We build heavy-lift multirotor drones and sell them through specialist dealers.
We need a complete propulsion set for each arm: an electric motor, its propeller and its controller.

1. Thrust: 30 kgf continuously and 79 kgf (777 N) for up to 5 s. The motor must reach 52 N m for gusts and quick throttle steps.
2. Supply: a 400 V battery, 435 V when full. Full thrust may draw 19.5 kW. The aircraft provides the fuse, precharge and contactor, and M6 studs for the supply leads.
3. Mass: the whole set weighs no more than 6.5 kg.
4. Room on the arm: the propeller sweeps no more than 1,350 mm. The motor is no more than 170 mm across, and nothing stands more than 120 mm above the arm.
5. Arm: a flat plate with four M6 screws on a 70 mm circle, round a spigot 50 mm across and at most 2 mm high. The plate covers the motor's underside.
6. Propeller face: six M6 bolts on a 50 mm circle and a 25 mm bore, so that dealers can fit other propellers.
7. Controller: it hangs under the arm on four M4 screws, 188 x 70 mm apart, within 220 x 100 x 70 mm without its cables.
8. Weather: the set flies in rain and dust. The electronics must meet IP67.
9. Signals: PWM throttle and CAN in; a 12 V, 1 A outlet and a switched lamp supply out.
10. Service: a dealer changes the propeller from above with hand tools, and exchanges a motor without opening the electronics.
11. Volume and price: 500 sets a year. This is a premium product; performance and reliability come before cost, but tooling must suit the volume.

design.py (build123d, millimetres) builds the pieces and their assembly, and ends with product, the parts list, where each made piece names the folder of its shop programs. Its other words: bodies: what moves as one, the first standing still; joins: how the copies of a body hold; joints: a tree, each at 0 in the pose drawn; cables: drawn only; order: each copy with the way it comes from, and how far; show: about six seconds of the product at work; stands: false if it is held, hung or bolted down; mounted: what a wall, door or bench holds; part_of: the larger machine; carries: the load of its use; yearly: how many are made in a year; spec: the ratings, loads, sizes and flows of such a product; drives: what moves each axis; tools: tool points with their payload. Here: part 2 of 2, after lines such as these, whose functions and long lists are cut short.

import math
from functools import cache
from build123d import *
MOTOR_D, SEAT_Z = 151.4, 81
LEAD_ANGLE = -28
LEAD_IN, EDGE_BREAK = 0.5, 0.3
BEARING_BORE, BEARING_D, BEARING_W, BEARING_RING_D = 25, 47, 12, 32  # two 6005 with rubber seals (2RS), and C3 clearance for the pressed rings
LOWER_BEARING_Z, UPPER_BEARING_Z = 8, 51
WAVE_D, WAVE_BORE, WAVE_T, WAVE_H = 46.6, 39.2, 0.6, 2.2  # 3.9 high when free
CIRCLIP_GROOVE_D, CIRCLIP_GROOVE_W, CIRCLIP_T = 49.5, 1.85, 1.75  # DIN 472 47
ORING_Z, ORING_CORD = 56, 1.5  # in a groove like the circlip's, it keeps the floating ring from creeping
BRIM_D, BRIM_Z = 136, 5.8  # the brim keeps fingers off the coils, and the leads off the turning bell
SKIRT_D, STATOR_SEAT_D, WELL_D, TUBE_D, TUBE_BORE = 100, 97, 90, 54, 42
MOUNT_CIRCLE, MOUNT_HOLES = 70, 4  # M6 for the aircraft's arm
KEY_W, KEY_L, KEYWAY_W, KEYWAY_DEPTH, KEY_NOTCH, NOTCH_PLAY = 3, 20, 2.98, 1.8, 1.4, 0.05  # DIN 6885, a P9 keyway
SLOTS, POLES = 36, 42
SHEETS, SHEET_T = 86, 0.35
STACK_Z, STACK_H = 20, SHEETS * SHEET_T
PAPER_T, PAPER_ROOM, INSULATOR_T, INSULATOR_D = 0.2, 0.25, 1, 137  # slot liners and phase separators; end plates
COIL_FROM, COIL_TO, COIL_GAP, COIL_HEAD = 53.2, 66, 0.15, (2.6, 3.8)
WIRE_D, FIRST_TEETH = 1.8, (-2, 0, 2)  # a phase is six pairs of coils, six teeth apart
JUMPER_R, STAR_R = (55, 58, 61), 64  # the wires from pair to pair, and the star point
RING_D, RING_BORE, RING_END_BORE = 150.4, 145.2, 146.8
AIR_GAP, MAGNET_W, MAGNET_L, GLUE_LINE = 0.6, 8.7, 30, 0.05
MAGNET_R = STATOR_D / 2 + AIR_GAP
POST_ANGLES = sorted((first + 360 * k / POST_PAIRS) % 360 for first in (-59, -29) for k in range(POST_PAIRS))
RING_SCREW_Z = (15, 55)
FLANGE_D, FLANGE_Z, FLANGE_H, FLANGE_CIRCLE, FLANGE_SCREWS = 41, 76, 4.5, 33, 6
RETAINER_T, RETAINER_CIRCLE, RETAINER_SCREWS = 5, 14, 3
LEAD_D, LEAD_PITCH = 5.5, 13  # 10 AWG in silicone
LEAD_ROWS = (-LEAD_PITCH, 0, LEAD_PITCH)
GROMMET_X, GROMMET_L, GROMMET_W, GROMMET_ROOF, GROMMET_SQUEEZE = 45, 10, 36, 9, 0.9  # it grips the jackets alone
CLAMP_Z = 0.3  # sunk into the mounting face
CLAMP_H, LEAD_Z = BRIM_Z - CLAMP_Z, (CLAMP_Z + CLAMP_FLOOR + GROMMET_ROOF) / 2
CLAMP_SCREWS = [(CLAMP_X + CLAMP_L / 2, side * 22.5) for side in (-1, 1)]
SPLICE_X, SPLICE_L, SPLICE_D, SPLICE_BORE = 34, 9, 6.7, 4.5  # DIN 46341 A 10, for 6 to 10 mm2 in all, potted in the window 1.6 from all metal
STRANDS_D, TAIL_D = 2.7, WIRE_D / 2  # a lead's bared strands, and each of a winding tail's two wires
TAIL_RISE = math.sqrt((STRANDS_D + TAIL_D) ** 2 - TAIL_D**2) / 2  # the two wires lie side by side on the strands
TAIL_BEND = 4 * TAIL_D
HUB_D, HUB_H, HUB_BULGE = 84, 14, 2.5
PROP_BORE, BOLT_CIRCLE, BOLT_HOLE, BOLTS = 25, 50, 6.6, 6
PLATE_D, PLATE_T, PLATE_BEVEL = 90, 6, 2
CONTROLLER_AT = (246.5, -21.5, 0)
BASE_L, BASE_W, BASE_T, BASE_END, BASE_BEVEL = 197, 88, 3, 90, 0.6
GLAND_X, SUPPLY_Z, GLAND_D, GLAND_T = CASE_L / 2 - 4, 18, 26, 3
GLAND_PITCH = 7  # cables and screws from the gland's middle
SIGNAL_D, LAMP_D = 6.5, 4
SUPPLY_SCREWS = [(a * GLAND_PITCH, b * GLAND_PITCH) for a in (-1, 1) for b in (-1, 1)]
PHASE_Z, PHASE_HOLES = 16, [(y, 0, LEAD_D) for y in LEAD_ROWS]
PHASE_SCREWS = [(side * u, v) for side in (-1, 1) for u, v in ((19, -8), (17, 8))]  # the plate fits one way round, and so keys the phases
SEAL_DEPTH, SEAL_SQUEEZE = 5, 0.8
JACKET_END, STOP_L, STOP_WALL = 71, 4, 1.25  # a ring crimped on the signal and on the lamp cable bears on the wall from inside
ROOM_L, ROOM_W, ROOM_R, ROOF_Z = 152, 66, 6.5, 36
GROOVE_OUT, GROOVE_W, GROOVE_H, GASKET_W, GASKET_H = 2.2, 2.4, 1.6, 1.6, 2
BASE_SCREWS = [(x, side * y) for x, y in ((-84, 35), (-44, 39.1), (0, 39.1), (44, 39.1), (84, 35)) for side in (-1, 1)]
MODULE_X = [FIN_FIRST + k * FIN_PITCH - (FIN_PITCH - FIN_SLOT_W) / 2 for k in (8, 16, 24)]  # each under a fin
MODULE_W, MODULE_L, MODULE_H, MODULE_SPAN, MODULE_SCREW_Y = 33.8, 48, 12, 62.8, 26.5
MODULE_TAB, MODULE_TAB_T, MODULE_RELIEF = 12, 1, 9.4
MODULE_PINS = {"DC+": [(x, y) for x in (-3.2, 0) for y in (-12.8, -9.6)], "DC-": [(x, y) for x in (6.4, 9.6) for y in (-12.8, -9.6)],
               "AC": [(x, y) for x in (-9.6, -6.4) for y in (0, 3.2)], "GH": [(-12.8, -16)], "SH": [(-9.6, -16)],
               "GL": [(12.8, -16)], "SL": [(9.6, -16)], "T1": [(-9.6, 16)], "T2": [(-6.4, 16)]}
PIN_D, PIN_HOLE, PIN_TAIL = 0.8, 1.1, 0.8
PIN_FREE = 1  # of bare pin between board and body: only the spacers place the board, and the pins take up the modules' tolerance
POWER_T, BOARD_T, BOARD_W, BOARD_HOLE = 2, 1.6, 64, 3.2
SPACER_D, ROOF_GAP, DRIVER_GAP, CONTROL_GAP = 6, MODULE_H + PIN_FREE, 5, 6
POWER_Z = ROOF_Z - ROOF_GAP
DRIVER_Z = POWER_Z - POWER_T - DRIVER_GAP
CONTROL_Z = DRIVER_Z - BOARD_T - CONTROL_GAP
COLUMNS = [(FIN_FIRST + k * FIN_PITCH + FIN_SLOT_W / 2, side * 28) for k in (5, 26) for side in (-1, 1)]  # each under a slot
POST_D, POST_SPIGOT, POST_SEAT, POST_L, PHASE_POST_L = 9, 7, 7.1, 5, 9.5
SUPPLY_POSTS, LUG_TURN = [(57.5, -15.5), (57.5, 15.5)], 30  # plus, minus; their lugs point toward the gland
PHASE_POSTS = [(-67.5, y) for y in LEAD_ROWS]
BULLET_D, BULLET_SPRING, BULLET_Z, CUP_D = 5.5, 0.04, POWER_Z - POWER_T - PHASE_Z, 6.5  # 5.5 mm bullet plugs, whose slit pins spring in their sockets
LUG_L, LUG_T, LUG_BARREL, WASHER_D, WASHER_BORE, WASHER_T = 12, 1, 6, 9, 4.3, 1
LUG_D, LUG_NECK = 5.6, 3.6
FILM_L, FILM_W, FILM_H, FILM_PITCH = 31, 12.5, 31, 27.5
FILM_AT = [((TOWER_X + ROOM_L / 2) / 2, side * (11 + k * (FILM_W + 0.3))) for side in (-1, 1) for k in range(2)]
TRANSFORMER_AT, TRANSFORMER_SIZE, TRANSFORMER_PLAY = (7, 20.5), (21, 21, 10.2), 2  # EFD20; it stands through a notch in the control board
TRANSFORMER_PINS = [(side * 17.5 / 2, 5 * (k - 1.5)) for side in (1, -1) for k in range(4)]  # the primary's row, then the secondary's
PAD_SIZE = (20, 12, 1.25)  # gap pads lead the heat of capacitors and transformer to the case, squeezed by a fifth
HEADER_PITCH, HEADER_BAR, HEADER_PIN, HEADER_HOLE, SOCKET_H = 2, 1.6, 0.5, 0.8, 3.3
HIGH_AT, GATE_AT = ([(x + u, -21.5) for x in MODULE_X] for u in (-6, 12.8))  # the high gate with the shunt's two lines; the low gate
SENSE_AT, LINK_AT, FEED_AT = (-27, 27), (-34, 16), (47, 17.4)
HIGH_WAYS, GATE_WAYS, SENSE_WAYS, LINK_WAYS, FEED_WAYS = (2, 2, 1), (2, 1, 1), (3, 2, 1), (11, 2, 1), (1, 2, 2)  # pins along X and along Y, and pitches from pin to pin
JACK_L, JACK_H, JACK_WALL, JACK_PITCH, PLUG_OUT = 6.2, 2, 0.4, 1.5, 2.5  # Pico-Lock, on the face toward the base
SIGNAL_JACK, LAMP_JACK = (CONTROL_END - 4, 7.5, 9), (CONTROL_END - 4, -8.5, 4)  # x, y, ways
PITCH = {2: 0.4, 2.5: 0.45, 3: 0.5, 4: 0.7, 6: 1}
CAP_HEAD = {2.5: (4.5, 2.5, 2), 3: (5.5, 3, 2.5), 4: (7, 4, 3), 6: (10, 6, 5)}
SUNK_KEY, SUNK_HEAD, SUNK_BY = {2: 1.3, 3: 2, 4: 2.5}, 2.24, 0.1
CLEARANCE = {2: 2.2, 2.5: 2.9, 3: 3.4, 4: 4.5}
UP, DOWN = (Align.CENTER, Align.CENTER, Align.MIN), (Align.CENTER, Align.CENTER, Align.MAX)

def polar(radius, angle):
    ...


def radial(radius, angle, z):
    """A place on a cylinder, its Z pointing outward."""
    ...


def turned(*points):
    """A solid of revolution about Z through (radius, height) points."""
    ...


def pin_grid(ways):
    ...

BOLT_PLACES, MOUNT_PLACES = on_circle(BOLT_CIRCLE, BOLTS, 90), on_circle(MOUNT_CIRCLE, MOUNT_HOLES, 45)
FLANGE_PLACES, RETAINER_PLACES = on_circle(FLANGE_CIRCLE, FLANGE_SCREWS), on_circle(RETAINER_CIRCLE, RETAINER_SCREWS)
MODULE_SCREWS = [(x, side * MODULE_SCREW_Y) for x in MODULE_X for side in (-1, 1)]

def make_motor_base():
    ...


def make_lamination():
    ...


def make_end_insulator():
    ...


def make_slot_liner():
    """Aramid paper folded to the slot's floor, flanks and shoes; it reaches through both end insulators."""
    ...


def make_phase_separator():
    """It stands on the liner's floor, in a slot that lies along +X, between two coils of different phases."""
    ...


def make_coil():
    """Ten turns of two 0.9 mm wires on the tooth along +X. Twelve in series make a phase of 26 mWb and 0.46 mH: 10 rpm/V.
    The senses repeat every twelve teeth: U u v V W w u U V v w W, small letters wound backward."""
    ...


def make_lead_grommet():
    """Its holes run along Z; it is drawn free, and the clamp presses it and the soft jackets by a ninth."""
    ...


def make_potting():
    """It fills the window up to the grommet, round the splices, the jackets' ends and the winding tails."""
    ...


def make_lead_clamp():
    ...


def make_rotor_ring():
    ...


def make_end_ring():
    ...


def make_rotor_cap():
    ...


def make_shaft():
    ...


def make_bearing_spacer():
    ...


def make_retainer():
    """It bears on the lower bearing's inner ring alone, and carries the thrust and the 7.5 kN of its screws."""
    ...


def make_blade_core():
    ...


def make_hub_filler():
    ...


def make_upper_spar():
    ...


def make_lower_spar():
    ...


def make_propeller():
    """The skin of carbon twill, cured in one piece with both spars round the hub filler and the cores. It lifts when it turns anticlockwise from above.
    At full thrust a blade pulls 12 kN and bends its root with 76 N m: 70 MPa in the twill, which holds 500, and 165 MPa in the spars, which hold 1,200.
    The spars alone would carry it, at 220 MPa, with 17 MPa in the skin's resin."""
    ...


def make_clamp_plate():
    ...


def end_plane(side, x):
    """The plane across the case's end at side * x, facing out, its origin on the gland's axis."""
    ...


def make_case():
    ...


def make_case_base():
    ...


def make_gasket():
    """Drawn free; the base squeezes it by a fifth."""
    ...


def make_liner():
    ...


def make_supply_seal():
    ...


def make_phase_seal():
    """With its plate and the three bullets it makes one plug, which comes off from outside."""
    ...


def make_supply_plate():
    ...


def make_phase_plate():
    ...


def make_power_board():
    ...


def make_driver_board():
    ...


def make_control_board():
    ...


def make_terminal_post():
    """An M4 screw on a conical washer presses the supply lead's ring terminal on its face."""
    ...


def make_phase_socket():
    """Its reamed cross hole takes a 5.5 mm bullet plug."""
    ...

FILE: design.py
# ---------------------------------------------------------------- bought parts


def screw_shank(d, length, top=0):
    return [(0, -length), (d / 2 - 0.6 * PITCH[d], -length), (d / 2, 0.6 * PITCH[d] - length), (d / 2, top)]


def keyed(body, top, key, depth):
    with BuildPart() as screw:
        add(body)
        with BuildSketch(Plane.XY.offset(top)):
            RegularPolygon(key / 2, 6, major_radius=False)
        extrude(amount=-depth, mode=Mode.SUBTRACT)
    return screw.part


def cap_screw(d, length):
    head, high, key = CAP_HEAD[d]
    return keyed(turned(*screw_shank(d, length), (head / 2, 0), (head / 2, 0.9 * high), (head / 2 - 0.1 * high, high), (0, high)), high, key, 0.55 * high)


def sunk_screw(d, length):
    head = SUNK_HEAD * d / 2
    return keyed(turned(*screw_shank(d, length, d / 2 - head), (head, 0), (0, 0)), 0, SUNK_KEY[d], 0.45 * d)


def sleeve(d, bore, length):
    return turned((bore / 2, 0), (d / 2, 0), (d / 2, length), (bore / 2, length))


def make_oring():
    """Drawn free; its groove squeezes it by a sixth."""
    with BuildPart() as ring:
        Torus((BEARING_D + ORING_CORD) / 2, ORING_CORD / 2)
    return ring.part


def make_gap_pad():
    with BuildPart() as pad:
        Box(*PAD_SIZE, align=UP)
    return pad.part


def make_bearing_inner():
    bore, r, c = BEARING_BORE / 2, BEARING_RING_D / 2, 0.6
    return turned((bore + c, 0), (r, 0), (r, BEARING_W), (bore + c, BEARING_W), (bore, BEARING_W - c), (bore, c))


def make_bearing_outer():
    """With its balls and seals."""
    r, inner, land, c, shield = BEARING_D / 2, BEARING_RING_D / 2 + 0.1, 20, 0.6, 0.4
    return turned((inner, shield), (land, shield), (land, 0), (r - c, 0), (r, c), (r, BEARING_W - c), (r - c, BEARING_W), (land, BEARING_W),
                  (land, BEARING_W - shield), (inner, BEARING_W - shield))


def make_wave_washer():
    wave = (WAVE_H - WAVE_T) / 2
    crest = lambda d: Edge.make_spline([(*polar(d / 2, a), wave + wave * math.cos(math.radians(3 * a))) for a in range(0, 360, 10)], periodic=True)
    with BuildPart() as washer:
        extrude(Face.make_surface_from_curves(crest(WAVE_BORE), crest(WAVE_D)), amount=WAVE_T, dir=(0, 0, 1))
    return washer.part


def make_circlip():
    outer, width, lug, gap = CIRCLIP_GROOVE_D / 2, 4.4, 6.4, 7.3
    with BuildPart() as ring:
        with BuildSketch():
            Circle(outer)
            with Locations((0, -0.2 * width)):
                Circle(outer - 0.8 * width, mode=Mode.SUBTRACT)
            with Locations(*[polar(outer - lug / 2 - 0.1, side * 18 - 90) for side in (-1, 1)]):
                Circle(lug / 2)
                Circle(1.25, mode=Mode.SUBTRACT)
            Rectangle(gap, 2 * outer, align=(Align.CENTER, Align.MAX), mode=Mode.SUBTRACT)
        extrude(amount=CIRCLIP_T)
    return ring.part


def make_stator_key():
    with BuildPart() as key:
        with BuildSketch():
            SlotOverall(KEY_L, KEY_W)
        extrude(amount=KEY_W)
    return key.part


def make_magnet():
    with BuildPart() as magnet:
        with BuildSketch():
            Circle(RING_BORE / 2 - GLUE_LINE)
            Circle(MAGNET_R, mode=Mode.SUBTRACT)
            with Locations((MAGNET_R, 0)):
                Rectangle(10, MAGNET_W, mode=Mode.INTERSECT)
        extrude(amount=MAGNET_L)
    return magnet.part


def make_splice():
    """A seamless barrel with no stop: the lead's strands and the winding tail lie together over its whole length, and one crimp closes it on both."""
    return sleeve(SPLICE_D, SPLICE_BORE, SPLICE_L)  # without the crimp's indent


def make_phase_plug():
    """A bullet along Z, with the soldered strands that fill its cup; the cup's back bears on the phase seal."""
    pin, cup, back = (BULLET_D + BULLET_SPRING) / 2, CUP_D / 2, -PHASE_POSTS[0][0] + POST_D / 2 - GLAND_X + SEAL_DEPTH
    return turned((0, back), (cup, back), (cup, 0), (pin, 0), (pin, POST_D - LEAD_IN), (pin - LEAD_IN, POST_D), (0, POST_D))


def on_pins(size, pins, free=PIN_FREE, board=POWER_T):
    """A box that hangs under a board by its pins."""
    with BuildPart() as part:
        with Locations((0, 0, -free)):
            Box(*size, align=DOWN)
        fillet(part.edges().filter_by(Axis.Z), 1)
        with Locations(*[(x, y, -free) for x, y in pins]):
            Cylinder(PIN_D / 2, free + board + PIN_TAIL, align=UP)
    return part.part


def make_power_module():
    screws = [(0, side * MODULE_SCREW_Y) for side in (-1, 1)]
    with BuildPart() as module:
        add(on_pins((MODULE_W, MODULE_L, MODULE_H), sum(MODULE_PINS.values(), [])))
        with Locations(*screws):
            Cylinder(MODULE_RELIEF / 2, ROOF_GAP, align=DOWN, mode=Mode.SUBTRACT)
        with BuildSketch(Plane.XY.offset(-ROOF_GAP)):  # the steel clamps that press its ceramic on the roof
            RectangleRounded(MODULE_TAB, MODULE_SPAN, 3)
            with Locations(*screws):
                Circle(CLEARANCE[4] / 2, mode=Mode.SUBTRACT)
        extrude(amount=MODULE_TAB_T)
    return module.part


def make_bus_capacitor():
    return on_pins((FILM_L, FILM_W, FILM_H), [(-FILM_PITCH / 2, 0), (FILM_PITCH / 2, 0)])


def make_transformer():
    return on_pins(TRANSFORMER_SIZE, TRANSFORMER_PINS, 0, BOARD_T)


def strip_size(ways):
    return [((count - 1) * ways[2] + 1) * HEADER_PITCH for count in ways[:2]]


def header(ways, board=POWER_T, gap=DRIVER_GAP):
    with BuildPart() as part:
        Box(*strip_size(ways), HEADER_BAR, align=UP)
        with Locations(*[(x, y, -board - PIN_TAIL) for x, y in pin_grid(ways)]):
            Box(HEADER_PIN, HEADER_PIN, board + gap, align=UP)
    return part.part


def socket(ways):
    with BuildPart() as part:
        Box(*strip_size(ways), SOCKET_H, align=DOWN)
        with Locations(*pin_grid(ways)):
            Box(HEADER_PIN, HEADER_PIN, BOARD_T + PIN_TAIL, align=UP)
        with Locations(*[(x, y, -0.5) for x, y in pin_grid(ways)]):
            Box(HEADER_PIN, HEADER_PIN, SOCKET_H, align=DOWN, mode=Mode.SUBTRACT)
    return part.part


def plug_body(ways, grip=0.04):
    """A keyed plug; it goes in along -X."""
    with BuildPart() as plug:
        with Locations((-1, 0, JACK_WALL)):
            for width, height in (((ways + 1) * JACK_PITCH + grip, JACK_H - 2 * JACK_WALL), (2, JACK_H - JACK_WALL)):
                Box(JACK_L / 2 + 1 + PLUG_OUT, width, height, align=(Align.MIN, Align.CENTER, Align.MIN))
    return plug.part


def jack(ways):
    with BuildPart() as part:
        Box(JACK_L, (ways + 2.5) * JACK_PITCH, JACK_H, align=UP)
        add(plug_body(ways, grip=0), mode=Mode.SUBTRACT)
    return part.part


def cable_plug(d, length):
    """A moulded waterproof plug along Z, its cable at z = 0."""
    r = d / 2
    return turned((0, 0), (0.6 * r, 0), (0.85 * r, 0.3 * length), (0.85 * r, 0.65 * length), (r, 0.65 * length), (r, length), (0.7 * r, length), (0.7 * r, 0.85 * length), (0, 0.85 * length))


def ring_terminal(ring, hole):
    """DIN 46234 for 6 mm2, with the strands that fill it; its wire leaves along +X."""
    with BuildPart() as lug:
        with BuildSketch():
            Circle(ring / 2)
            Rectangle(LUG_L, LUG_NECK, align=(Align.MIN, Align.CENTER))
            Circle(hole / 2, mode=Mode.SUBTRACT)
        extrude(amount=LUG_T)
        with BuildSketch(Plane.YZ.offset(LUG_L)):
            with Locations((0, LUG_D / 2 + 0.05)):
                Circle(LUG_D / 2)
        extrude(amount=-LUG_BARREL)
    return lug.part


# ---------------------------------------------------------------- places

STATOR = Location((0, 0, 0), (0, 0, LEAD_ANGLE))
PROP = Location((0, 0, SEAT_Z))
BOX = Location(CONTROLLER_AT)
FLIP, ALONG_X = Location((0, 0, 0), (180, 0, 0)), Location((0, 0, 0), (0, 90, 0))
POWER, DRIVER, CONTROL = (BOX * Location((0, 0, z)) * FLIP for z in (POWER_Z, DRIVER_Z, CONTROL_Z))
SUPPLY_GLAND, PHASE_GLAND = (BOX * end_plane(side, GLAND_X).location for side in (1, -1))
POSTS, SOCKETS = ([POWER * Location((x, y, POWER_T)) for x, y in places] for places in (SUPPLY_POSTS, PHASE_POSTS))
POST_LUGS = [post * Location((0, 0, POST_L + LUG_T), (180, 0, side * LUG_TURN)) for post, side in zip(POSTS, (-1, 1))]
TRANSFORMER = DRIVER * Location((*TRANSFORMER_AT, BOARD_T)) * FLIP
SIGNAL_SOCKET, LAMP_SOCKET = (CONTROL * Location((x, y, BOARD_T)) for x, y, _ in (SIGNAL_JACK, LAMP_JACK))
SIGNAL_Z, LAMP_Z = SUPPLY_Z + GLAND_PITCH, SUPPLY_Z - GLAND_PITCH
COILS = [STATOR * Location((0, 0, STACK_Z + STACK_H / 2), (0, 0, 360 * k / SLOTS)) for k in range(SLOTS)]
LUGS = [Location((530, -515, 0), (0, 0, 90)), Location((505, -565, 0), (0, 0, 90))]  # the aircraft's ends of the supply leads
SIGNAL_END = Location((600, -160, 7), (-90, 0, 0))
LAMP_END = Location((480, -20, 5)) * ALONG_X

if __name__ == "__main__":
    lamination, insulator, coil, magnet, splice = make_lamination(), make_end_insulator(), make_coil(), make_magnet(), make_splice()
    slot_liner, separator = make_slot_liner(), make_phase_separator()
    inner, outer, module, capacitor, pad = make_bearing_inner(), make_bearing_outer(), make_power_module(), make_bus_capacitor(), make_gap_pad()
    post, phase_socket, phase_plug, washer = make_terminal_post(), make_phase_socket(), make_phase_plug(), sleeve(WASHER_D, WASHER_BORE, WASHER_T)
    lug, post_lug = ring_terminal(11, 6.5), ring_terminal(8, WASHER_BORE)
    roof_spacer, driver_spacer, control_spacer = (sleeve(SPACER_D, BOARD_HOLE, gap) for gap in (ROOF_GAP, DRIVER_GAP, CONTROL_GAP))
    bolt, gland_screw, module_screw, post_screw, board_screw = cap_screw(6, 35), cap_screw(2.5, 8), cap_screw(4, 8), cap_screw(4, 6), cap_screw(3, 35)
    ring_screw, case_screw, flange_screw, retainer_screw = sunk_screw(2, 5), sunk_screw(3, 8), sunk_screw(3, 10), sunk_screw(4, 12)
    gate_header, gate_socket, high_header, high_socket = header(GATE_WAYS), socket(GATE_WAYS), header(HIGH_WAYS), socket(HIGH_WAYS)
    retainer_at = Location((0, 0, LOWER_BEARING_Z)) * FLIP
    assembly = Compound(children=[
        STATOR * make_motor_base(),  # Motor base-1
        STATOR * radial(STATOR_SEAT_D / 2 - KEYWAY_DEPTH, 180, STACK_Z + MAGNET_L / 2) * make_stator_key(),  # Stator key-1
        *[STATOR * Location((0, 0, STACK_Z + k * SHEET_T)) * lamination for k in range(SHEETS)],  # Lamination
        *[STATOR * Location((0, 0, z)) * insulator for z in (STACK_Z - INSULATOR_T, STACK_Z + STACK_H)],  # End insulator
        *[place * slot_liner for place in COILS],  # Slot liner
        *[place * coil for place in COILS],  # Coil
        *[place * Location((0, 0, 0), (0, 0, 180 / SLOTS)) * separator for place in COILS[1::2]],  # Phase separator
        STATOR * Location((GROMMET_X, 0, LEAD_Z)) * ALONG_X * make_lead_grommet(),  # Lead grommet-1
        *[STATOR * Location((SPLICE_X, y, LEAD_Z)) * ALONG_X * splice for y in LEAD_ROWS],  # Lead splice
        STATOR * Location((0, 0, CLAMP_Z)) * make_lead_clamp(),  # Lead clamp-1
        *[STATOR * Location((x, y, CLAMP_Z + SUNK_BY)) * FLIP * flange_screw for x, y in CLAMP_SCREWS],  # Clamp screw
        STATOR * make_potting(),  # Potting-1
        *[Location((0, 0, z)) * outer for z in (LOWER_BEARING_Z, UPPER_BEARING_Z)],  # Bearing outer ring
        *[Location((0, 0, z)) * inner for z in (LOWER_BEARING_Z, UPPER_BEARING_Z)],  # Bearing inner ring
        Location((0, 0, LOWER_BEARING_Z - CIRCLIP_T)) * make_circlip(),  # Circlip-1
        Location((0, 0, UPPER_BEARING_Z - WAVE_H)) * make_wave_washer(),  # Wave washer-1
        Location((0, 0, ORING_Z + CIRCLIP_GROOVE_W / 2)) * make_oring(),  # O-ring-1
        Location((0, 0, LOWER_BEARING_Z + BEARING_W)) * make_bearing_spacer(),  # Bearing spacer-1
        Location() * make_rotor_ring(),  # Rotor ring-1
        Location() * make_end_ring(),  # End ring-1
        *[Location((0, 0, STACK_Z), (0, 0, 360 * k / POLES)) * magnet for k in range(POLES)],  # Magnet
        Location() * make_rotor_cap(),  # Rotor cap-1
        *[radial(RING_D / 2 - SUNK_BY, angle, z) * ring_screw for z in RING_SCREW_Z for angle in POST_ANGLES],  # Ring screw
        Location() * make_shaft(),  # Shaft-1
        *[Location((x, y, FLANGE_Z + FLANGE_H - SUNK_BY)) * flange_screw for x, y in FLANGE_PLACES],  # Flange screw
        retainer_at * make_retainer(),  # Retainer-1
        *[retainer_at * Location((x, y, RETAINER_T - SUNK_BY)) * retainer_screw for x, y in RETAINER_PLACES],  # Retainer screw
        PROP * make_propeller(),  # Propeller-1
        PROP * make_hub_filler(),  # Hub filler-1
        PROP * make_upper_spar(),  # Upper spar-1
        PROP * make_lower_spar(),  # Lower spar-1
        *[PROP * Location((0, 0, 0), (0, 0, angle)) * make_blade_core() for angle in (0, 180)],  # Blade core
        PROP * Location((0, 0, HUB_H)) * make_clamp_plate(),  # Clamp plate-1
        *[PROP * Location((x, y, HUB_H + PLATE_T)) * bolt for x, y in BOLT_PLACES],  # Propeller bolt
        BOX * make_case(),  # Case-1
        BOX * make_case_base(),  # Case base-1
        BOX * Location((0, 0, BASE_T + GROOVE_H - GASKET_H)) * make_gasket(),  # Gasket-1
        BOX * Location((0, 0, BASE_T)) * make_liner(),  # Liner-1
        *[BOX * Location((x, y, SUNK_BY)) * FLIP * case_screw for x, y in BASE_SCREWS],  # Base screw
        SUPPLY_GLAND * Location((0, 0, -SEAL_DEPTH)) * make_supply_seal(),  # Supply seal-1
        PHASE_GLAND * Location((0, 0, -SEAL_DEPTH)) * make_phase_seal(),  # Phase seal-1
        SUPPLY_GLAND * make_supply_plate(),  # Supply plate-1
        PHASE_GLAND * make_phase_plate(),  # Phase plate-1
        *[gland * Location((u, v, GLAND_T)) * gland_screw for gland, screws in ((SUPPLY_GLAND, SUPPLY_SCREWS), (PHASE_GLAND, PHASE_SCREWS)) for u, v in screws],  # Gland screw
        *[POWER * Location((x, 0)) * module for x in MODULE_X],  # Power module
        *[POWER * Location((x, y, MODULE_TAB_T - ROOF_GAP)) * module_screw for x, y in MODULE_SCREWS],  # Module screw
        POWER * make_power_board(),  # Power board-1
        *[POWER * Location(at) * capacitor for at in FILM_AT],  # Bus capacitor
        *[place * FLIP * pad for place in (*[POWER * Location((*at, -PIN_FREE - FILM_H)) for at in FILM_AT], TRANSFORMER * Location((0, 0, -TRANSFORMER_SIZE[2])))],  # Gap pad
        *[place * post for place in POSTS],  # Terminal post
        *[place * post_lug for place in POST_LUGS],  # Terminal lug
        *[place * FLIP * washer for place in POST_LUGS],  # Terminal washer
        *[place * FLIP * Location((0, 0, WASHER_T)) * post_screw for place in POST_LUGS],  # Terminal screw
        *[place * phase_socket for place in SOCKETS],  # Phase socket
        *[place * Location((-POST_D / 2, 0, BULLET_Z)) * ALONG_X * phase_plug for place in SOCKETS],  # Phase plug
        *[POWER * Location((x, y, POWER_T)) * gate_header for x, y in GATE_AT],  # Gate header
        *[POWER * Location((x, y, POWER_T)) * high_header for x, y in HIGH_AT],  # High side header
        POWER * Location((*SENSE_AT, POWER_T)) * header(SENSE_WAYS),  # Sense header-1
        POWER * Location((*FEED_AT, POWER_T)) * header(FEED_WAYS),  # Feed header-1
        DRIVER * make_driver_board(),  # Driver board-1
        *[DRIVER * Location(at) * gate_socket for at in GATE_AT],  # Gate socket
        *[DRIVER * Location(at) * high_socket for at in HIGH_AT],  # High side socket
        DRIVER * Location(SENSE_AT) * socket(SENSE_WAYS),  # Sense socket-1
        DRIVER * Location(FEED_AT) * socket(FEED_WAYS),  # Feed socket-1
        TRANSFORMER * make_transformer(),  # Transformer-1
        DRIVER * Location((*LINK_AT, BOARD_T)) * header(LINK_WAYS, BOARD_T, CONTROL_GAP),  # Link header-1
        CONTROL * make_control_board(),  # Control board-1
        CONTROL * Location(LINK_AT) * socket(LINK_WAYS),  # Link socket-1
        SIGNAL_SOCKET * jack(SIGNAL_JACK[2]),  # Signal socket-1
        SIGNAL_SOCKET * plug_body(SIGNAL_JACK[2]),  # Signal plug-1
        LAMP_SOCKET * jack(LAMP_JACK[2]),  # Lamp socket-1
        LAMP_SOCKET * plug_body(LAMP_JACK[2]),  # Lamp plug-1
        BOX * Location((ROOM_L / 2 - STOP_L, 0, SIGNAL_Z)) * ALONG_X * sleeve(SIGNAL_D + 2 * STOP_WALL, SIGNAL_D, STOP_L),  # Signal stop-1
        BOX * Location((ROOM_L / 2 - STOP_L, 0, LAMP_Z)) * ALONG_X * sleeve(LAMP_D + 2 * STOP_WALL, LAMP_D, STOP_L),  # Lamp stop-1
        *[POWER * Location((x, y, -ROOF_GAP)) * roof_spacer for x, y in COLUMNS],  # Roof spacer
        *[DRIVER * Location((x, y, -DRIVER_GAP)) * driver_spacer for x, y in COLUMNS],  # Driver spacer
        *[CONTROL * Location((x, y, -CONTROL_GAP)) * control_spacer for x, y in COLUMNS],  # Control spacer
        *[CONTROL * Location((x, y, BOARD_T)) * board_screw for x, y in COLUMNS],  # Board screw
        *[place * lug for place in LUGS],  # Supply lug
        SIGNAL_END * cable_plug(14, 42),  # Signal connector-1
        LAMP_END * cable_plug(10, 32),  # Lamp connector-1
    ])


# ---------------------------------------------------------------- product


def copies(name, last, first=1):
    return [f"{name}-{k}" for k in range(first, last + 1)]


def made(name, material, finish, **more):
    return {name: {"folder": name.lower().replace(" ", "_"), "material": material, "finish": finish, **more}}


def bought(name, what, finish, material=None, grams=None, **more):
    return {name: {"bought": what, "finish": finish, **({"material": material, "grams": grams} if grams else {}), **more}}


def put(names, way=None, travel=0, **more):
    step = {"put": [names] if isinstance(names, str) else names, **more}
    return {**step, "from": list(way), "travel": travel} if way else step


def at(place, point, heading):
    """A cable's point and heading, given in the coordinates of a place."""
    start = (place * Location(point)).position
    ahead = (place * Location(Vector(point) + Vector(heading).normalized())).position
    return ["frame", [round(v, 2) for v in start], [round(v, 3) for v in ahead - start]]


def cable(d, finish, *through):
    return {"d": d, "finish": finish, "through": list(through)}


WORLD, EAST, WEST, NORTH, SOUTH, ABOVE, BELOW = Location(), (1, 0, 0), (-1, 0, 0), (0, 1, 0), (0, -1, 0), (0, 0, 1), (0, 0, -1)
FLOOR = LEAD_D / 2 + 0.05
COIL_TOP = STACK_Z + STACK_H + INSULATOR_T + COIL_HEAD[0]


def phase_lead(row, *between):
    return cable(LEAD_D, "black rubber", at(STATOR, (SPLICE_X + SPLICE_L, row, LEAD_Z), EAST), at(STATOR, (GROMMET_X + GROMMET_L, row, LEAD_Z), EAST),
                 at(STATOR, (BRIM_D / 2 + 0.5, row + 0.4, FLOOR), (1, 0.08, 0)), *between,
                 at(BOX, (-GLAND_X - GLAND_T - 2, row, PHASE_Z), EAST), at(BOX, (SEAL_DEPTH - GLAND_X, row, PHASE_Z), EAST))

def lead_strands(row):
    """A phase lead's bared end, through the whole splice."""
    return cable(STRANDS_D, "tin", at(STATOR, (SPLICE_X, row, LEAD_Z), EAST), at(STATOR, (SPLICE_X + SPLICE_L, row, LEAD_Z), EAST))


def winding_tail(row, tooth, side):
    """One of a tail's two wires, from the splice's far end to its coil."""
    coil = STATOR * Location((0, 0, 0), (0, 0, 360 * tooth / SLOTS))
    y, z = side * TAIL_D / 2, LEAD_Z + TAIL_RISE  # without the end that is folded back inside the splice
    return cable(TAIL_D, "copper", at(STATOR, (SPLICE_X + SPLICE_L, row + y, z), WEST), at(STATOR, (SPLICE_X, row + y, z), WEST),
                 at(STATOR, (SPLICE_X - TAIL_BEND, row + y, z + TAIL_BEND), ABOVE),
                 at(coil, (38, y, COIL_TOP - 8), ABOVE), at(coil, (WELL_D / 2 + 1, y, COIL_TOP + 0.3), EAST), at(coil, (COIL_FROM, y, COIL_TOP + 0.3), EAST))


def jumper(radius, first, last):
    """The winding wire under the stack, from the coil on one tooth to that on another."""
    head = COIL_HEAD[0] + (COIL_HEAD[1] - COIL_HEAD[0]) * (radius - COIL_FROM) / (COIL_TO - COIL_FROM)
    under, sag = STACK_Z - INSULATOR_T - head - WIRE_D / 2, 1.2
    ways = ((first, under, -0.2), (first + 1, under - sag, 0), (last - 1, under - sag, 0), (last, under, 0.2))
    ways = ways if last - first > 2 else ways[:2] + ways[3:]
    return cable(WIRE_D, "copper", *[at(STATOR * Location((0, 0, 0), (0, 0, 360 * tooth / SLOTS)), (radius, 0, z), (0, 1, rise)) for tooth, z, rise in ways])


def supply_lead(y, finish, post_lug, lug, *between):
    return cable(LEAD_D, finish, at(post_lug, (LUG_L, 0, FLOOR), EAST), at(BOX, (ROOM_L / 2 + 1.2, y, SUPPLY_Z), EAST),
                 at(BOX, (GLAND_X + GLAND_T + 8, y, SUPPLY_Z), EAST), *between, at(lug, (LUG_L, 0, FLOOR), WEST))


def cores(d, plug, z, *between):
    """The cores, in a sleeve rated 600 V, from a plug on the control board to their jacket, which ends behind its stop."""
    return cable(d, "grey plastic", at(plug, (JACK_L / 2 + PLUG_OUT, 0, JACK_H / 2), EAST), *between, at(BOX, (JACKET_END, 0, z), EAST))


ANODISED = "black anodised"
LEAD_WAY = (*polar(1, LEAD_ANGLE), 0)
SPARS = ["Upper spar-1", "Lower spar-1"]
TURNING = ["Rotor cap-1", "Rotor ring-1", "End ring-1", *copies("Magnet", POLES), *copies("Ring screw", 20), "Shaft-1", *copies("Flange screw", FLANGE_SCREWS),
           *copies("Bearing inner ring", 2), "Bearing spacer-1", "Retainer-1", *copies("Retainer screw", RETAINER_SCREWS),
           "Propeller-1", "Hub filler-1", *SPARS, *copies("Blade core", 2), "Clamp plate-1", *copies("Propeller bolt", BOLTS)]
# What is soldered to each board, from the roof's side and from the base's
ON_POWER = ([*copies("Bus capacitor", 4), *copies("Roof spacer", 4)],
            [*copies("Terminal post", 2), *copies("Phase socket", 3), *copies("Gate header", 3), *copies("High side header", 3), "Sense header-1", "Feed header-1"])
ON_DRIVER = [*copies("Gate socket", 3), *copies("High side socket", 3), "Sense socket-1", "Feed socket-1", *copies("Driver spacer", 4)], ["Link header-1", "Transformer-1"]
ON_CONTROL = ["Link socket-1", *copies("Control spacer", 4)], ["Signal socket-1", "Lamp socket-1"]
# Screws that go in with a medium locking compound, which a key still undoes, and the piece that has their threads
LOCKED = [(copies("Ring screw", 10), "End ring-1"), (copies("Retainer screw", RETAINER_SCREWS), "Shaft-1"), (copies("Clamp screw", 2), "Motor base-1"),
          ([*copies("Ring screw", 20, 11), *copies("Flange screw", FLANGE_SCREWS), *copies("Propeller bolt", BOLTS)], "Rotor cap-1"),
          ([*copies("Module screw", 6), *copies("Board screw", 4), *copies("Gland screw", 8), *copies("Base screw", len(BASE_SCREWS))], "Case-1")]


def ring_screws(first):
    return [put(f"Ring screw-{first + k}", (*polar(1, angle), 0), 8) for k, angle in enumerate(POST_ANGLES)]


product = {
    "name": "Heavy-lift drone propulsion set",
    "yearly": 500,
    "pieces": {
        **made("Motor base", "aluminium 6061-T6", ANODISED),
        **made("Lamination", "electrical steel M270-35A", "grey steel"),
        **made("End insulator", "phenolic laminate", "#5d8a3a plastic"),
        **made("Lead grommet", "silicone", "black rubber"),
        **made("Lead clamp", "aluminium 7075-T6", ANODISED),
        **made("Bearing spacer", "steel C45", "blackened steel"),
        **made("Rotor ring", "mild steel S235", "black paint"),
        **made("End ring", "aluminium 6061-T6", ANODISED),
        **made("Rotor cap", "aluminium 7075-T6", ANODISED),
        **made("Shaft", "stainless steel 420", "stainless steel"),
        **made("Retainer", "stainless steel 420", "stainless steel"),
        **made("Propeller", "bakelite", "#17181b plastic"),
        **made("Hub filler", "phenolic laminate", "#8a5a48 plastic"),
        **made("Blade core", "foam", "#e8e2cf plastic"),  # rigid PMI foam
        **made("Clamp plate", "aluminium 7075-T6", ANODISED),
        **made("Case", "aluminium 6061-T6", ANODISED),
        **made("Case base", "aluminium 6061-T6", ANODISED),
        **made("Gasket", "silicone", "black rubber"),
        **made("Liner", "PET", "#c8821e plastic"),
        **made("Supply seal", "silicone", "black rubber"),
        **made("Phase seal", "silicone", "black rubber"),
        **made("Supply plate", "aluminium 6061-T6", ANODISED),
        **made("Phase plate", "aluminium 6061-T6", ANODISED),
        **made("Terminal post", "copper", "tin"),
        **made("Phase socket", "copper", "silver"),
        **made("Power board", "FR4", "green plastic"),
        **made("Driver board", "FR4", "green plastic"),
        **made("Control board", "FR4", "green plastic"),
        **bought("Upper spar", "unidirectional carbon and epoxy prepreg tape, 0.15 a ply, cures at 130 C", "#17181b plastic", "carbon fibre and epoxy", 66),
        **bought("Lower spar", "unidirectional carbon and epoxy prepreg tape, 0.15 a ply, cures at 130 C", "#17181b plastic", "carbon fibre and epoxy", 66),
        **bought("Coil", "enamelled copper winding wire 2 x 0.9 mm, class 200, 10 turns", "copper", "copper", 10.5),
        **bought("Slot liner", "aramid slot insulation paper 0.2 mm, class 220", "#e6d9b0 plastic", "aramid paper", 0.25, flexible=True),
        **bought("Phase separator", "aramid slot insulation paper 0.2 mm, class 220", "#e6d9b0 plastic", "aramid paper", 0.1, flexible=True),
        **bought("Potting", "two-part silicone potting compound, self-bonding, 20 kV/mm", "black rubber", "silicone", 7),
        **bought("Magnet", "neodymium arc magnet N45SH, 30 x 8.7 x 3", "nickel", "neodymium", 5.8),
        **bought("Stator key", "parallel key DIN6885 A 3 x 3 x 20, steel C45", "bright steel", "steel C45", 1.4),
        **bought("Lead splice", "parallel crimp splice DIN 46341 A 10, for 6 to 10 mm2 in all", "tin", "copper, tinned", 1.6),
        **bought("Bearing outer ring", "deep groove ball bearing 6005-2RS C3, 25 x 47 x 12, sealed and greased for life", "bright steel"),
        **bought("Bearing inner ring", "deep groove ball bearing 6005-2RS C3, 25 x 47 x 12, sealed and greased for life", "bright steel"),
        **bought("Circlip", "bore circlip DIN 472 47 x 1.75, groove 49.5 x 1.85", "blackened spring steel", "spring steel", 6.5, flexible=True),
        **bought("Wave washer", "wave spring washer for bearing 6204, 46.6 x 39.2 x 0.6, 90 N", "bright steel", "spring steel", 2.3, flexible=True),
        **bought("O-ring", "ORING 47x1.5", "black rubber"),
        **bought("Clamp screw", "ISO10642 M3x10", "stainless steel"),
        **bought("Ring screw", "ISO10642 M2x5", "stainless steel"),
        **bought("Flange screw", "ISO10642 M3x10", "stainless steel"),
        **bought("Retainer screw", "ISO10642 M4x12", "stainless steel"),
        **bought("Propeller bolt", "ISO4762 M6x35", "blackened steel"),
        **bought("Base screw", "ISO10642 M3x8", "stainless steel"),
        **bought("Gland screw", "ISO4762 M2.5x8", "stainless steel"),
        **bought("Module screw", "ISO4762 M4x8", "stainless steel"),
        **bought("Terminal screw", "ISO4762 M4x6", "stainless steel"),
        **bought("Terminal washer", "conical spring washer DIN 6796 4, 9 x 4.3 x 1, 1.3 high when free", "bright steel", "spring steel", 0.4),
        **bought("Terminal lug", "ring terminal DIN 46234 4-6, 6 mm2 for M4", "tin", "copper, tinned", 1.3),
        **bought("Phase plug", "gold-plated bullet plug 5.5 mm with a slit pin and a solder cup, 100 A", "gold", "copper, gold-plated", 3),
        **bought("Board screw", "ISO4762 M3x35", "stainless steel"),
        **bought("Roof spacer", "solder-on round spacer M3 x 13, plain, outside 6", "tin", "steel, tinned", 2.1),
        **bought("Driver spacer", "solder-on round spacer M3 x 5, plain, outside 6", "tin", "steel, tinned", 0.8),
        **bought("Control spacer", "solder-on round spacer M3 x 6, plain, outside 6", "tin", "steel, tinned", 1),
        **bought("Power module", "silicon carbide half-bridge module Easy 1B, 1200 V 11 mOhm 105 A, with thermistor", "#e4e1d8 plastic", "PBT, ceramic and copper", 24),
        **bought("Bus capacitor", "film DC-link capacitor 12 uF 500 V, 10 A of ripple, 27.5 pitch", "#7d8085 plastic", "polypropylene", 14),
        **bought("Transformer", "flyback transformer EFD20, 25 W at 132 kHz, 6.5 : 1 for 15 V, reinforced insulation", "#c9a227 plastic", "ferrite and copper", 12),
        **bought("Gap pad", "thermal gap pad 20 x 12 x 1.25, 3 W/mK", "grey rubber", "silicone", 0.8),
        **bought("Gate header", "low-profile stacking header 1x2, 2 mm pitch, for boards 5 mm apart", "black plastic", "PBT and brass", 0.06),
        **bought("Gate socket", "low-profile stacking socket 1x2, 2 mm pitch", "black plastic", "PBT and bronze", 0.05),
        **bought("High side header", "low-profile stacking header 2x2, 2 mm pitch, for boards 5 mm apart", "black plastic", "PBT and brass", 0.12),
        **bought("High side socket", "low-profile stacking socket 2x2, 2 mm pitch", "black plastic", "PBT and bronze", 0.1),
        **bought("Feed header", "low-profile stacking header 1x3, 2 mm pitch, without its middle pin, for boards 5 mm apart", "black plastic", "PBT and brass", 0.08),
        **bought("Feed socket", "low-profile stacking socket 1x3, 2 mm pitch, without its middle contact", "black plastic", "PBT and bronze", 0.07),
        **bought("Sense header", "low-profile stacking header 2x3, 2 mm pitch, for boards 5 mm apart", "black plastic", "PBT and brass", 0.18),
        **bought("Sense socket", "low-profile stacking socket 2x3, 2 mm pitch", "black plastic", "PBT and bronze", 0.15),
        **bought("Link header", "low-profile stacking header 2x11, 2 mm pitch, for boards 6 mm apart", "black plastic", "PBT and brass", 0.66),
        **bought("Link socket", "low-profile stacking socket 2x11, 2 mm pitch", "black plastic", "PBT and bronze", 0.55),
        **bought("Signal socket", "Molex Pico-Lock 1.5 board socket, 9 ways", "black plastic", "PA9T", 0.3),
        **bought("Signal plug", "Molex Pico-Lock 1.5 crimp plug, 9 ways", "black plastic", "PA66", 0.2),
        **bought("Lamp socket", "Molex Pico-Lock 1.5 board socket, 4 ways", "black plastic", "PA9T", 0.2),
        **bought("Lamp plug", "Molex Pico-Lock 1.5 crimp plug, 4 ways", "black plastic", "PA66", 0.1),
        **bought("Signal stop", "strain-relief crimp ring for a 6.5 mm cable, 9 x 4", "brass", "brass", 1),
        **bought("Lamp stop", "strain-relief crimp ring for a 4 mm cable, 6.5 x 4", "brass", "brass", 0.7),
        **bought("Supply lug", "ring terminal DIN 46234 6-6, 6 mm2 for M6", "tin", "copper, tinned", 1.6),
        **bought("Signal connector", "waterproof cable plug, 9 pins", "black plastic", "PVC and brass", 12),
        **bought("Lamp connector", "waterproof cable plug, 4 pins", "black plastic", "PVC and brass", 5),
    },
    "bodies": {"frame": ["Motor base-1"], "rotor": TURNING},
    "joins": [
        *[[f"Lamination-{k}", f"Lamination-{k + 1}", "glue"] for k in range(1, SHEETS)],
        ["Lamination-1", "Motor base-1", "glue"], ["End insulator-1", "Lamination-1", "glue"], ["End insulator-2", f"Lamination-{SHEETS}", "glue"],
        *[[name, "End insulator-2", "glue"] for name in (*copies("Slot liner", SLOTS), *copies("Coil", SLOTS))],  # by the winding's varnish
        *[[name, f"Slot liner-{2 * k}", "glue"] for k, name in enumerate(copies("Phase separator", SLOTS // 2), 1)],
        ["Stator key-1", "Motor base-1", "press"], ["Bearing outer ring-1", "Motor base-1", "press"],
        *[[name, "Shaft-1", "press"] for name in copies("Bearing inner ring", 2)],
        *[[name, "Potting-1", "glue"] for name in ("Motor base-1", *copies("Lead splice", 3))],
        *[[name, "Rotor ring-1", "glue"] for name in copies("Magnet", POLES)],
        *[["Propeller-1", name, "overmould"] for name in (*SPARS, "Hub filler-1", *copies("Blade core", 2))],
        *[[name, "Hub filler-1", "glue"] for name in copies("Blade core", 2)],
        *[[name, tape, "glue"] for name in ("Hub filler-1", *copies("Blade core", 2)) for tape in SPARS],
        ["Liner-1", "Case base-1", "glue"],
        *[[pad, name, "glue"] for pad, name in zip(copies("Gap pad", 5), (*copies("Bus capacitor", 4), "Transformer-1"))],
        *[[screw, into, "glue"] for screws, into in LOCKED for screw in screws],
        *[[name, "Power board-1", "solder"] for name in (*copies("Power module", 3), *ON_POWER[0], *ON_POWER[1])],
        *[[name, "Driver board-1", "solder"] for name in (*ON_DRIVER[0], *ON_DRIVER[1])],
        *[[name, "Control board-1", "solder"] for name in (*ON_CONTROL[0], *ON_CONTROL[1])],
        *[[f"Phase plug-{k}", f"Phase socket-{k}", "press"] for k in (1, 2, 3)],
        ["Signal plug-1", "Signal socket-1", "press"], ["Lamp plug-1", "Lamp socket-1", "press"],  # these plugs latch
    ],
    "joints": [{"name": "rotor", "type": "hinge", "on": "frame", "moves": "rotor", "at": [0, 0, STACK_Z + STACK_H / 2], "axis": [0, 0, 1]}],
    # Direct drive: 30 kgf takes 16 N m at 2,330 rpm, with a phase current of 20 A peak. 79 kgf takes 43 N m at 3,680 rpm: the field is weakened,
    # with 63 A peak on 400 V and 75 A on a battery that has sagged to 354 V. 52 N m takes 75 A peak too; 400 V gives 4,000 rpm without load.
    "drives": [{"joint": "rotor", "by": ["Coil-1", "Magnet-1"], "rated": 17, "peak": 52, "speed": 4000 * 6, "brake": False}],
    "tools": [{"on": "Clamp plate-1", "at": [0, 0, SEAT_Z + HUB_H + PLATE_T], "payload_kg": 30}],  # the continuous thrust, which lifts the set too
    # Rail 400 V: the aircraft's battery (150 to 435 V; 55 A at full thrust, 80 A rated), red and black leads to the terminal posts.
    #   Its fuse, precharge and contactor are the aircraft's, and are the stop circuit. Both poles float: neither touches the case or the motor's base,
    #   which their bare threads and mounting screws bond to the airframe. Cut off, the bus falls under 60 V in 2 s, as the flyback converter drains it.
    #   48 uF bear 40 A of ripple, where full thrust gives 17 A and 10 V at 40 kHz. Braking stops at 450 V, and a suppressor clips what is left.
    # Rail 15 V, 1.6 A: the flyback converter on the driver board, behind a 1 A fuse. Gate drivers, their six +15/-5 V supplies and the 3.3 V take 0.35 A.
    # Rail 12 V: a step-down converter on the control board, for the 1 A outlet and the lamp. It limits at 1.35 A and hiccups in a short, so that the 15 V stays up.
    # Rail 3.3 V, 0.2 A: a step-down converter on the control board, for the current amplifiers, the processor and the CAN transceiver.
    # Motor: three half-bridges of 105 A, tripped at 130 A, by shunts, the phase sockets, the three black leads and the winding tails; the phases meet in a star. No brake, no encoder.
    #   The processor limits the phase current to 75 A peak, and works the winding's heat out from it: 75 A is allowed for 5 s, and at 180 C it derates to the rated torque.
    # Throttle (PWM through an optocoupler), CAN and the serial port: the nine-core cable. Lamp: the four-core cable.
    "cables": [
        phase_lead(LEAD_ROWS[0], at(WORLD, (80, -44, FLOOR + 0.3), (1, 0.15, 0.05)), at(WORLD, (120, -35, 10), (1, 0.1, 0.3))),
        phase_lead(LEAD_ROWS[1], at(WORLD, (88, -30, 4), (1, 0.15, 0.1)), at(WORLD, (120, -24.5, 10), (1, 0.13, 0.27))),
        phase_lead(LEAD_ROWS[2], at(WORLD, (90, -14, 4.5), (1, 0.25, 0.15)), at(WORLD, (120, -9.5, 12), (1, 0.04, 0.27))),
        *[lead_strands(row) for row in LEAD_ROWS],
        *[winding_tail(row, tooth, side) for row, tooth in zip(LEAD_ROWS, FIRST_TEETH) for side in (-1, 1)],
        *[jumper(radius, tooth + k + 1, tooth + k + 6) for radius, tooth in zip(JUMPER_R, FIRST_TEETH) for k in range(0, SLOTS - 6, 6)],
        *[jumper(STAR_R, tooth + SLOTS - 5, tooth + SLOTS - 3) for tooth in FIRST_TEETH[:2]],
        supply_lead(GLAND_PITCH, "#c8283c rubber", POST_LUGS[0], LUGS[0], at(BOX, (154, 10, 14), (1, 0.1, -0.13)), at(BOX, (230, 17, FLOOR), (1, 0, 0)), at(WORLD, (545, -90, FLOOR), SOUTH)),
        supply_lead(-GLAND_PITCH, "black rubber", POST_LUGS[1], LUGS[1], at(BOX, (162, -5.5, 11), (1, 0, -0.13)), at(BOX, (215, -9, FLOOR), (1, -0.2, 0)), at(WORLD, (515, -110, FLOOR), SOUTH)),
        cable(SIGNAL_D, "black plastic", at(BOX, (JACKET_END, 0, SIGNAL_Z), EAST), at(BOX, (GLAND_X + GLAND_T + 6, 0, SIGNAL_Z), EAST),
              at(BOX, (130, 5, 23.5), (1, 0.05, -0.1)), at(BOX, (187, 3.5, 14), (1, 0, -0.15)), at(BOX, (250, 6, 14), EAST), at(WORLD, (565, -90, 3.3), SOUTH),
              at(WORLD, (560, -540, 3.3), SOUTH), at(WORLD, (590, -580, 3.3), EAST), at(WORLD, (615, -540, 3.3), NORTH), at(SIGNAL_END, (0, 0, 0), ABOVE)),
        cable(LAMP_D, "black plastic", at(BOX, (JACKET_END, 0, LAMP_Z), EAST), at(BOX, (GLAND_X + GLAND_T + 6, 0, LAMP_Z), EAST),
              at(BOX, (130, 4, 9.5), (1, 0.05, -0.05)), at(BOX, (187, 2.5, 5), EAST), at(LAMP_END, (0, 0, 0), ABOVE)),
        cores(3, SIGNAL_SOCKET, SIGNAL_Z, at(BOX, (58, -3.5, 15.5), (1, 1.2, 3.6))),
        cores(2.2, LAMP_SOCKET, LAMP_Z),
    ],
    "order": [
        # The wound stator is dipped in class H varnish and baked, which also seals the teeth's tips
        {"group": "stator", "steps": [
            put("End insulator-1"), *[put(name, ABOVE, 5) for name in copies("Lamination", SHEETS)], put("End insulator-2", ABOVE, 5),
            put(copies("Slot liner", SLOTS), ABOVE, 35), *[put(name, in_place="wound") for name in copies("Coil", SLOTS)],
            put(copies("Phase separator", SLOTS // 2), ABOVE, 40)]},
        # The bell is then balanced in two planes to grade G 6.3, with putty in its two grooves
        {"group": "bell", "steps": [
            put("Rotor ring-1"), put("End ring-1", BELOW, 15), *ring_screws(1), put(copies("Magnet", POLES), ABOVE, 42),
            put("Rotor cap-1", ABOVE, 12), *ring_screws(11), put("Shaft-1", ABOVE, 75), put(copies("Flange screw", FLANGE_SCREWS), ABOVE, 16)]},
        # The skin's plies are laid round spars and cores in the mould; the cured propeller is balanced on its bore to 10 g mm, with lacquer on the light blade
        {"group": "propeller", "steps": [put("Hub filler-1"), put("Blade core-1", NORTH, 10), put("Blade core-2", SOUTH, 10),
                                         put(SPARS[0], ABOVE, 10), put(SPARS[1], BELOW, 10), put("Propeller-1", ABOVE, 40)]},
        # Posts and headers are soldered before the capacitors cover their ends
        {"group": "power stage", "steps": [put("Power board-1"), put(ON_POWER[1], BELOW, 5), *[put(name, ABOVE, 5) for name in ON_POWER[0]],
                                           put(copies("Gap pad", 4), ABOVE, 5)]},
        {"group": "gate drive", "steps": [put("Driver board-1"), put(ON_DRIVER[0], ABOVE, 5), put(ON_DRIVER[1], BELOW, 5), put("Gap pad-5", BELOW, 5)]},
        {"group": "control", "steps": [put("Control board-1"), put(ON_CONTROL[0], ABOVE, 5), put(ON_CONTROL[1], BELOW, 5)]},
        {"group": "lid", "steps": [put("Case base-1"), put("Liner-1", ABOVE, 5)]},
        {"group": "controller", "steps": [
            # The modules lie on thermal paste; their pins are soldered last, from the open side, with the board pressed on its spacers
            put("Case-1"), put(copies("Power module", 3), BELOW, 36), put(copies("Module screw", 6), BELOW, 44), put("@power stage", BELOW, 55),
            # Each cable is threaded through plate, seal and wall before it gets its stop, lug or plug
            put("Signal stop-1", BELOW, 28), put("Lamp stop-1", BELOW, 14),
            put(copies("Terminal lug", 2), BELOW, 20), put(copies("Terminal washer", 2), BELOW, 14), put(copies("Terminal screw", 2), BELOW, 22),
            put("Supply seal-1", EAST, 12), put("Supply plate-1", EAST, 8), put(copies("Gland screw", 4), EAST, 12),
            put("@gate drive", BELOW, 20), put("@control", BELOW, 14), put(copies("Board screw", 4), BELOW, 42),
            put(["Signal plug-1", "Lamp plug-1"], path=[[8, 0, 0], [0, 0, -8]]),
            put("Gasket-1", BELOW, 5), put("@lid", BELOW, 5), put(copies("Base screw", len(BASE_SCREWS)), BELOW, 10)]},
        {"group": "motor plug", "steps": [put("Phase seal-1"), put("Phase plate-1", WEST, 8), put(copies("Phase plug", 3), EAST, 10)]},
        put("Motor base-1"), put("Stator key-1", [-v for v in LEAD_WAY], 5),
        put(["Bearing outer ring-1", "Bearing inner ring-1"], BELOW, 22), put("Circlip-1", BELOW, 10), put("Bearing spacer-1", ABOVE, 45),
        put("Wave washer-1", ABOVE, 16), put("O-ring-1", ABOVE, 10), put(["Bearing outer ring-2", "Bearing inner ring-2"], ABOVE, 14),
        # Each tail's end is stripped of varnish and enamel, folded double and laid along its lead's strands; the splice is crimped on both, clear of the base, with the 10 mm2 indent die
        put("@stator", ABOVE, 50), put(copies("Lead splice", 3), BELOW, 12), put("Lead grommet-1", BELOW, 12), put("Lead clamp-1", BELOW, 7),
        put(copies("Clamp screw", 2), BELOW, 12), put("Potting-1", in_place="poured"),
        # A mandrel of the waist's size, screwed to the retainer's threads, is in both bearings before the magnets reach the stack; a press lowers the bell
        put("@bell", ABOVE, 60), put("Retainer-1", BELOW, 10), put(copies("Retainer screw", RETAINER_SCREWS), BELOW, 16),
        # Motor and controller are built and tested apart, and plugged together last
        put("@controller", EAST, 50), put("@motor plug", WEST, 28), put(copies("Gland screw", 8, 5), WEST, 12),
        put([*copies("Supply lug", 2), "Signal connector-1", "Lamp connector-1"], ABOVE, 20),
        put("@propeller", ABOVE, 30), put("Clamp plate-1", ABOVE, 10), put(copies("Propeller bolt", BOLTS), ABOVE, 38),
    ],
    "show": [{"move": {"rotor": 180}, "seconds": 2}, {"move": {"rotor": 2160}, "seconds": 4, "steady": True}],
    "carries": [{"on": ["Clamp plate-1"], "newtons": 777, "way": [0, 0, 1]}],
    "stands": False,
    "mounted": ["Motor base-1", "Case base-1"],
    "part_of": "heavy-lift multirotor",
    "spec": {"grams": 5560, "volts": 400, "watts": 19500, "ip": 67, "mates": [["Motor base-1", f"PCD {MOUNT_CIRCLE}"], ["Rotor cap-1", f"PCD {BOLT_CIRCLE}"]],
             "loads": [{"joint": "rotor", "newton_metres": 52}]},
}
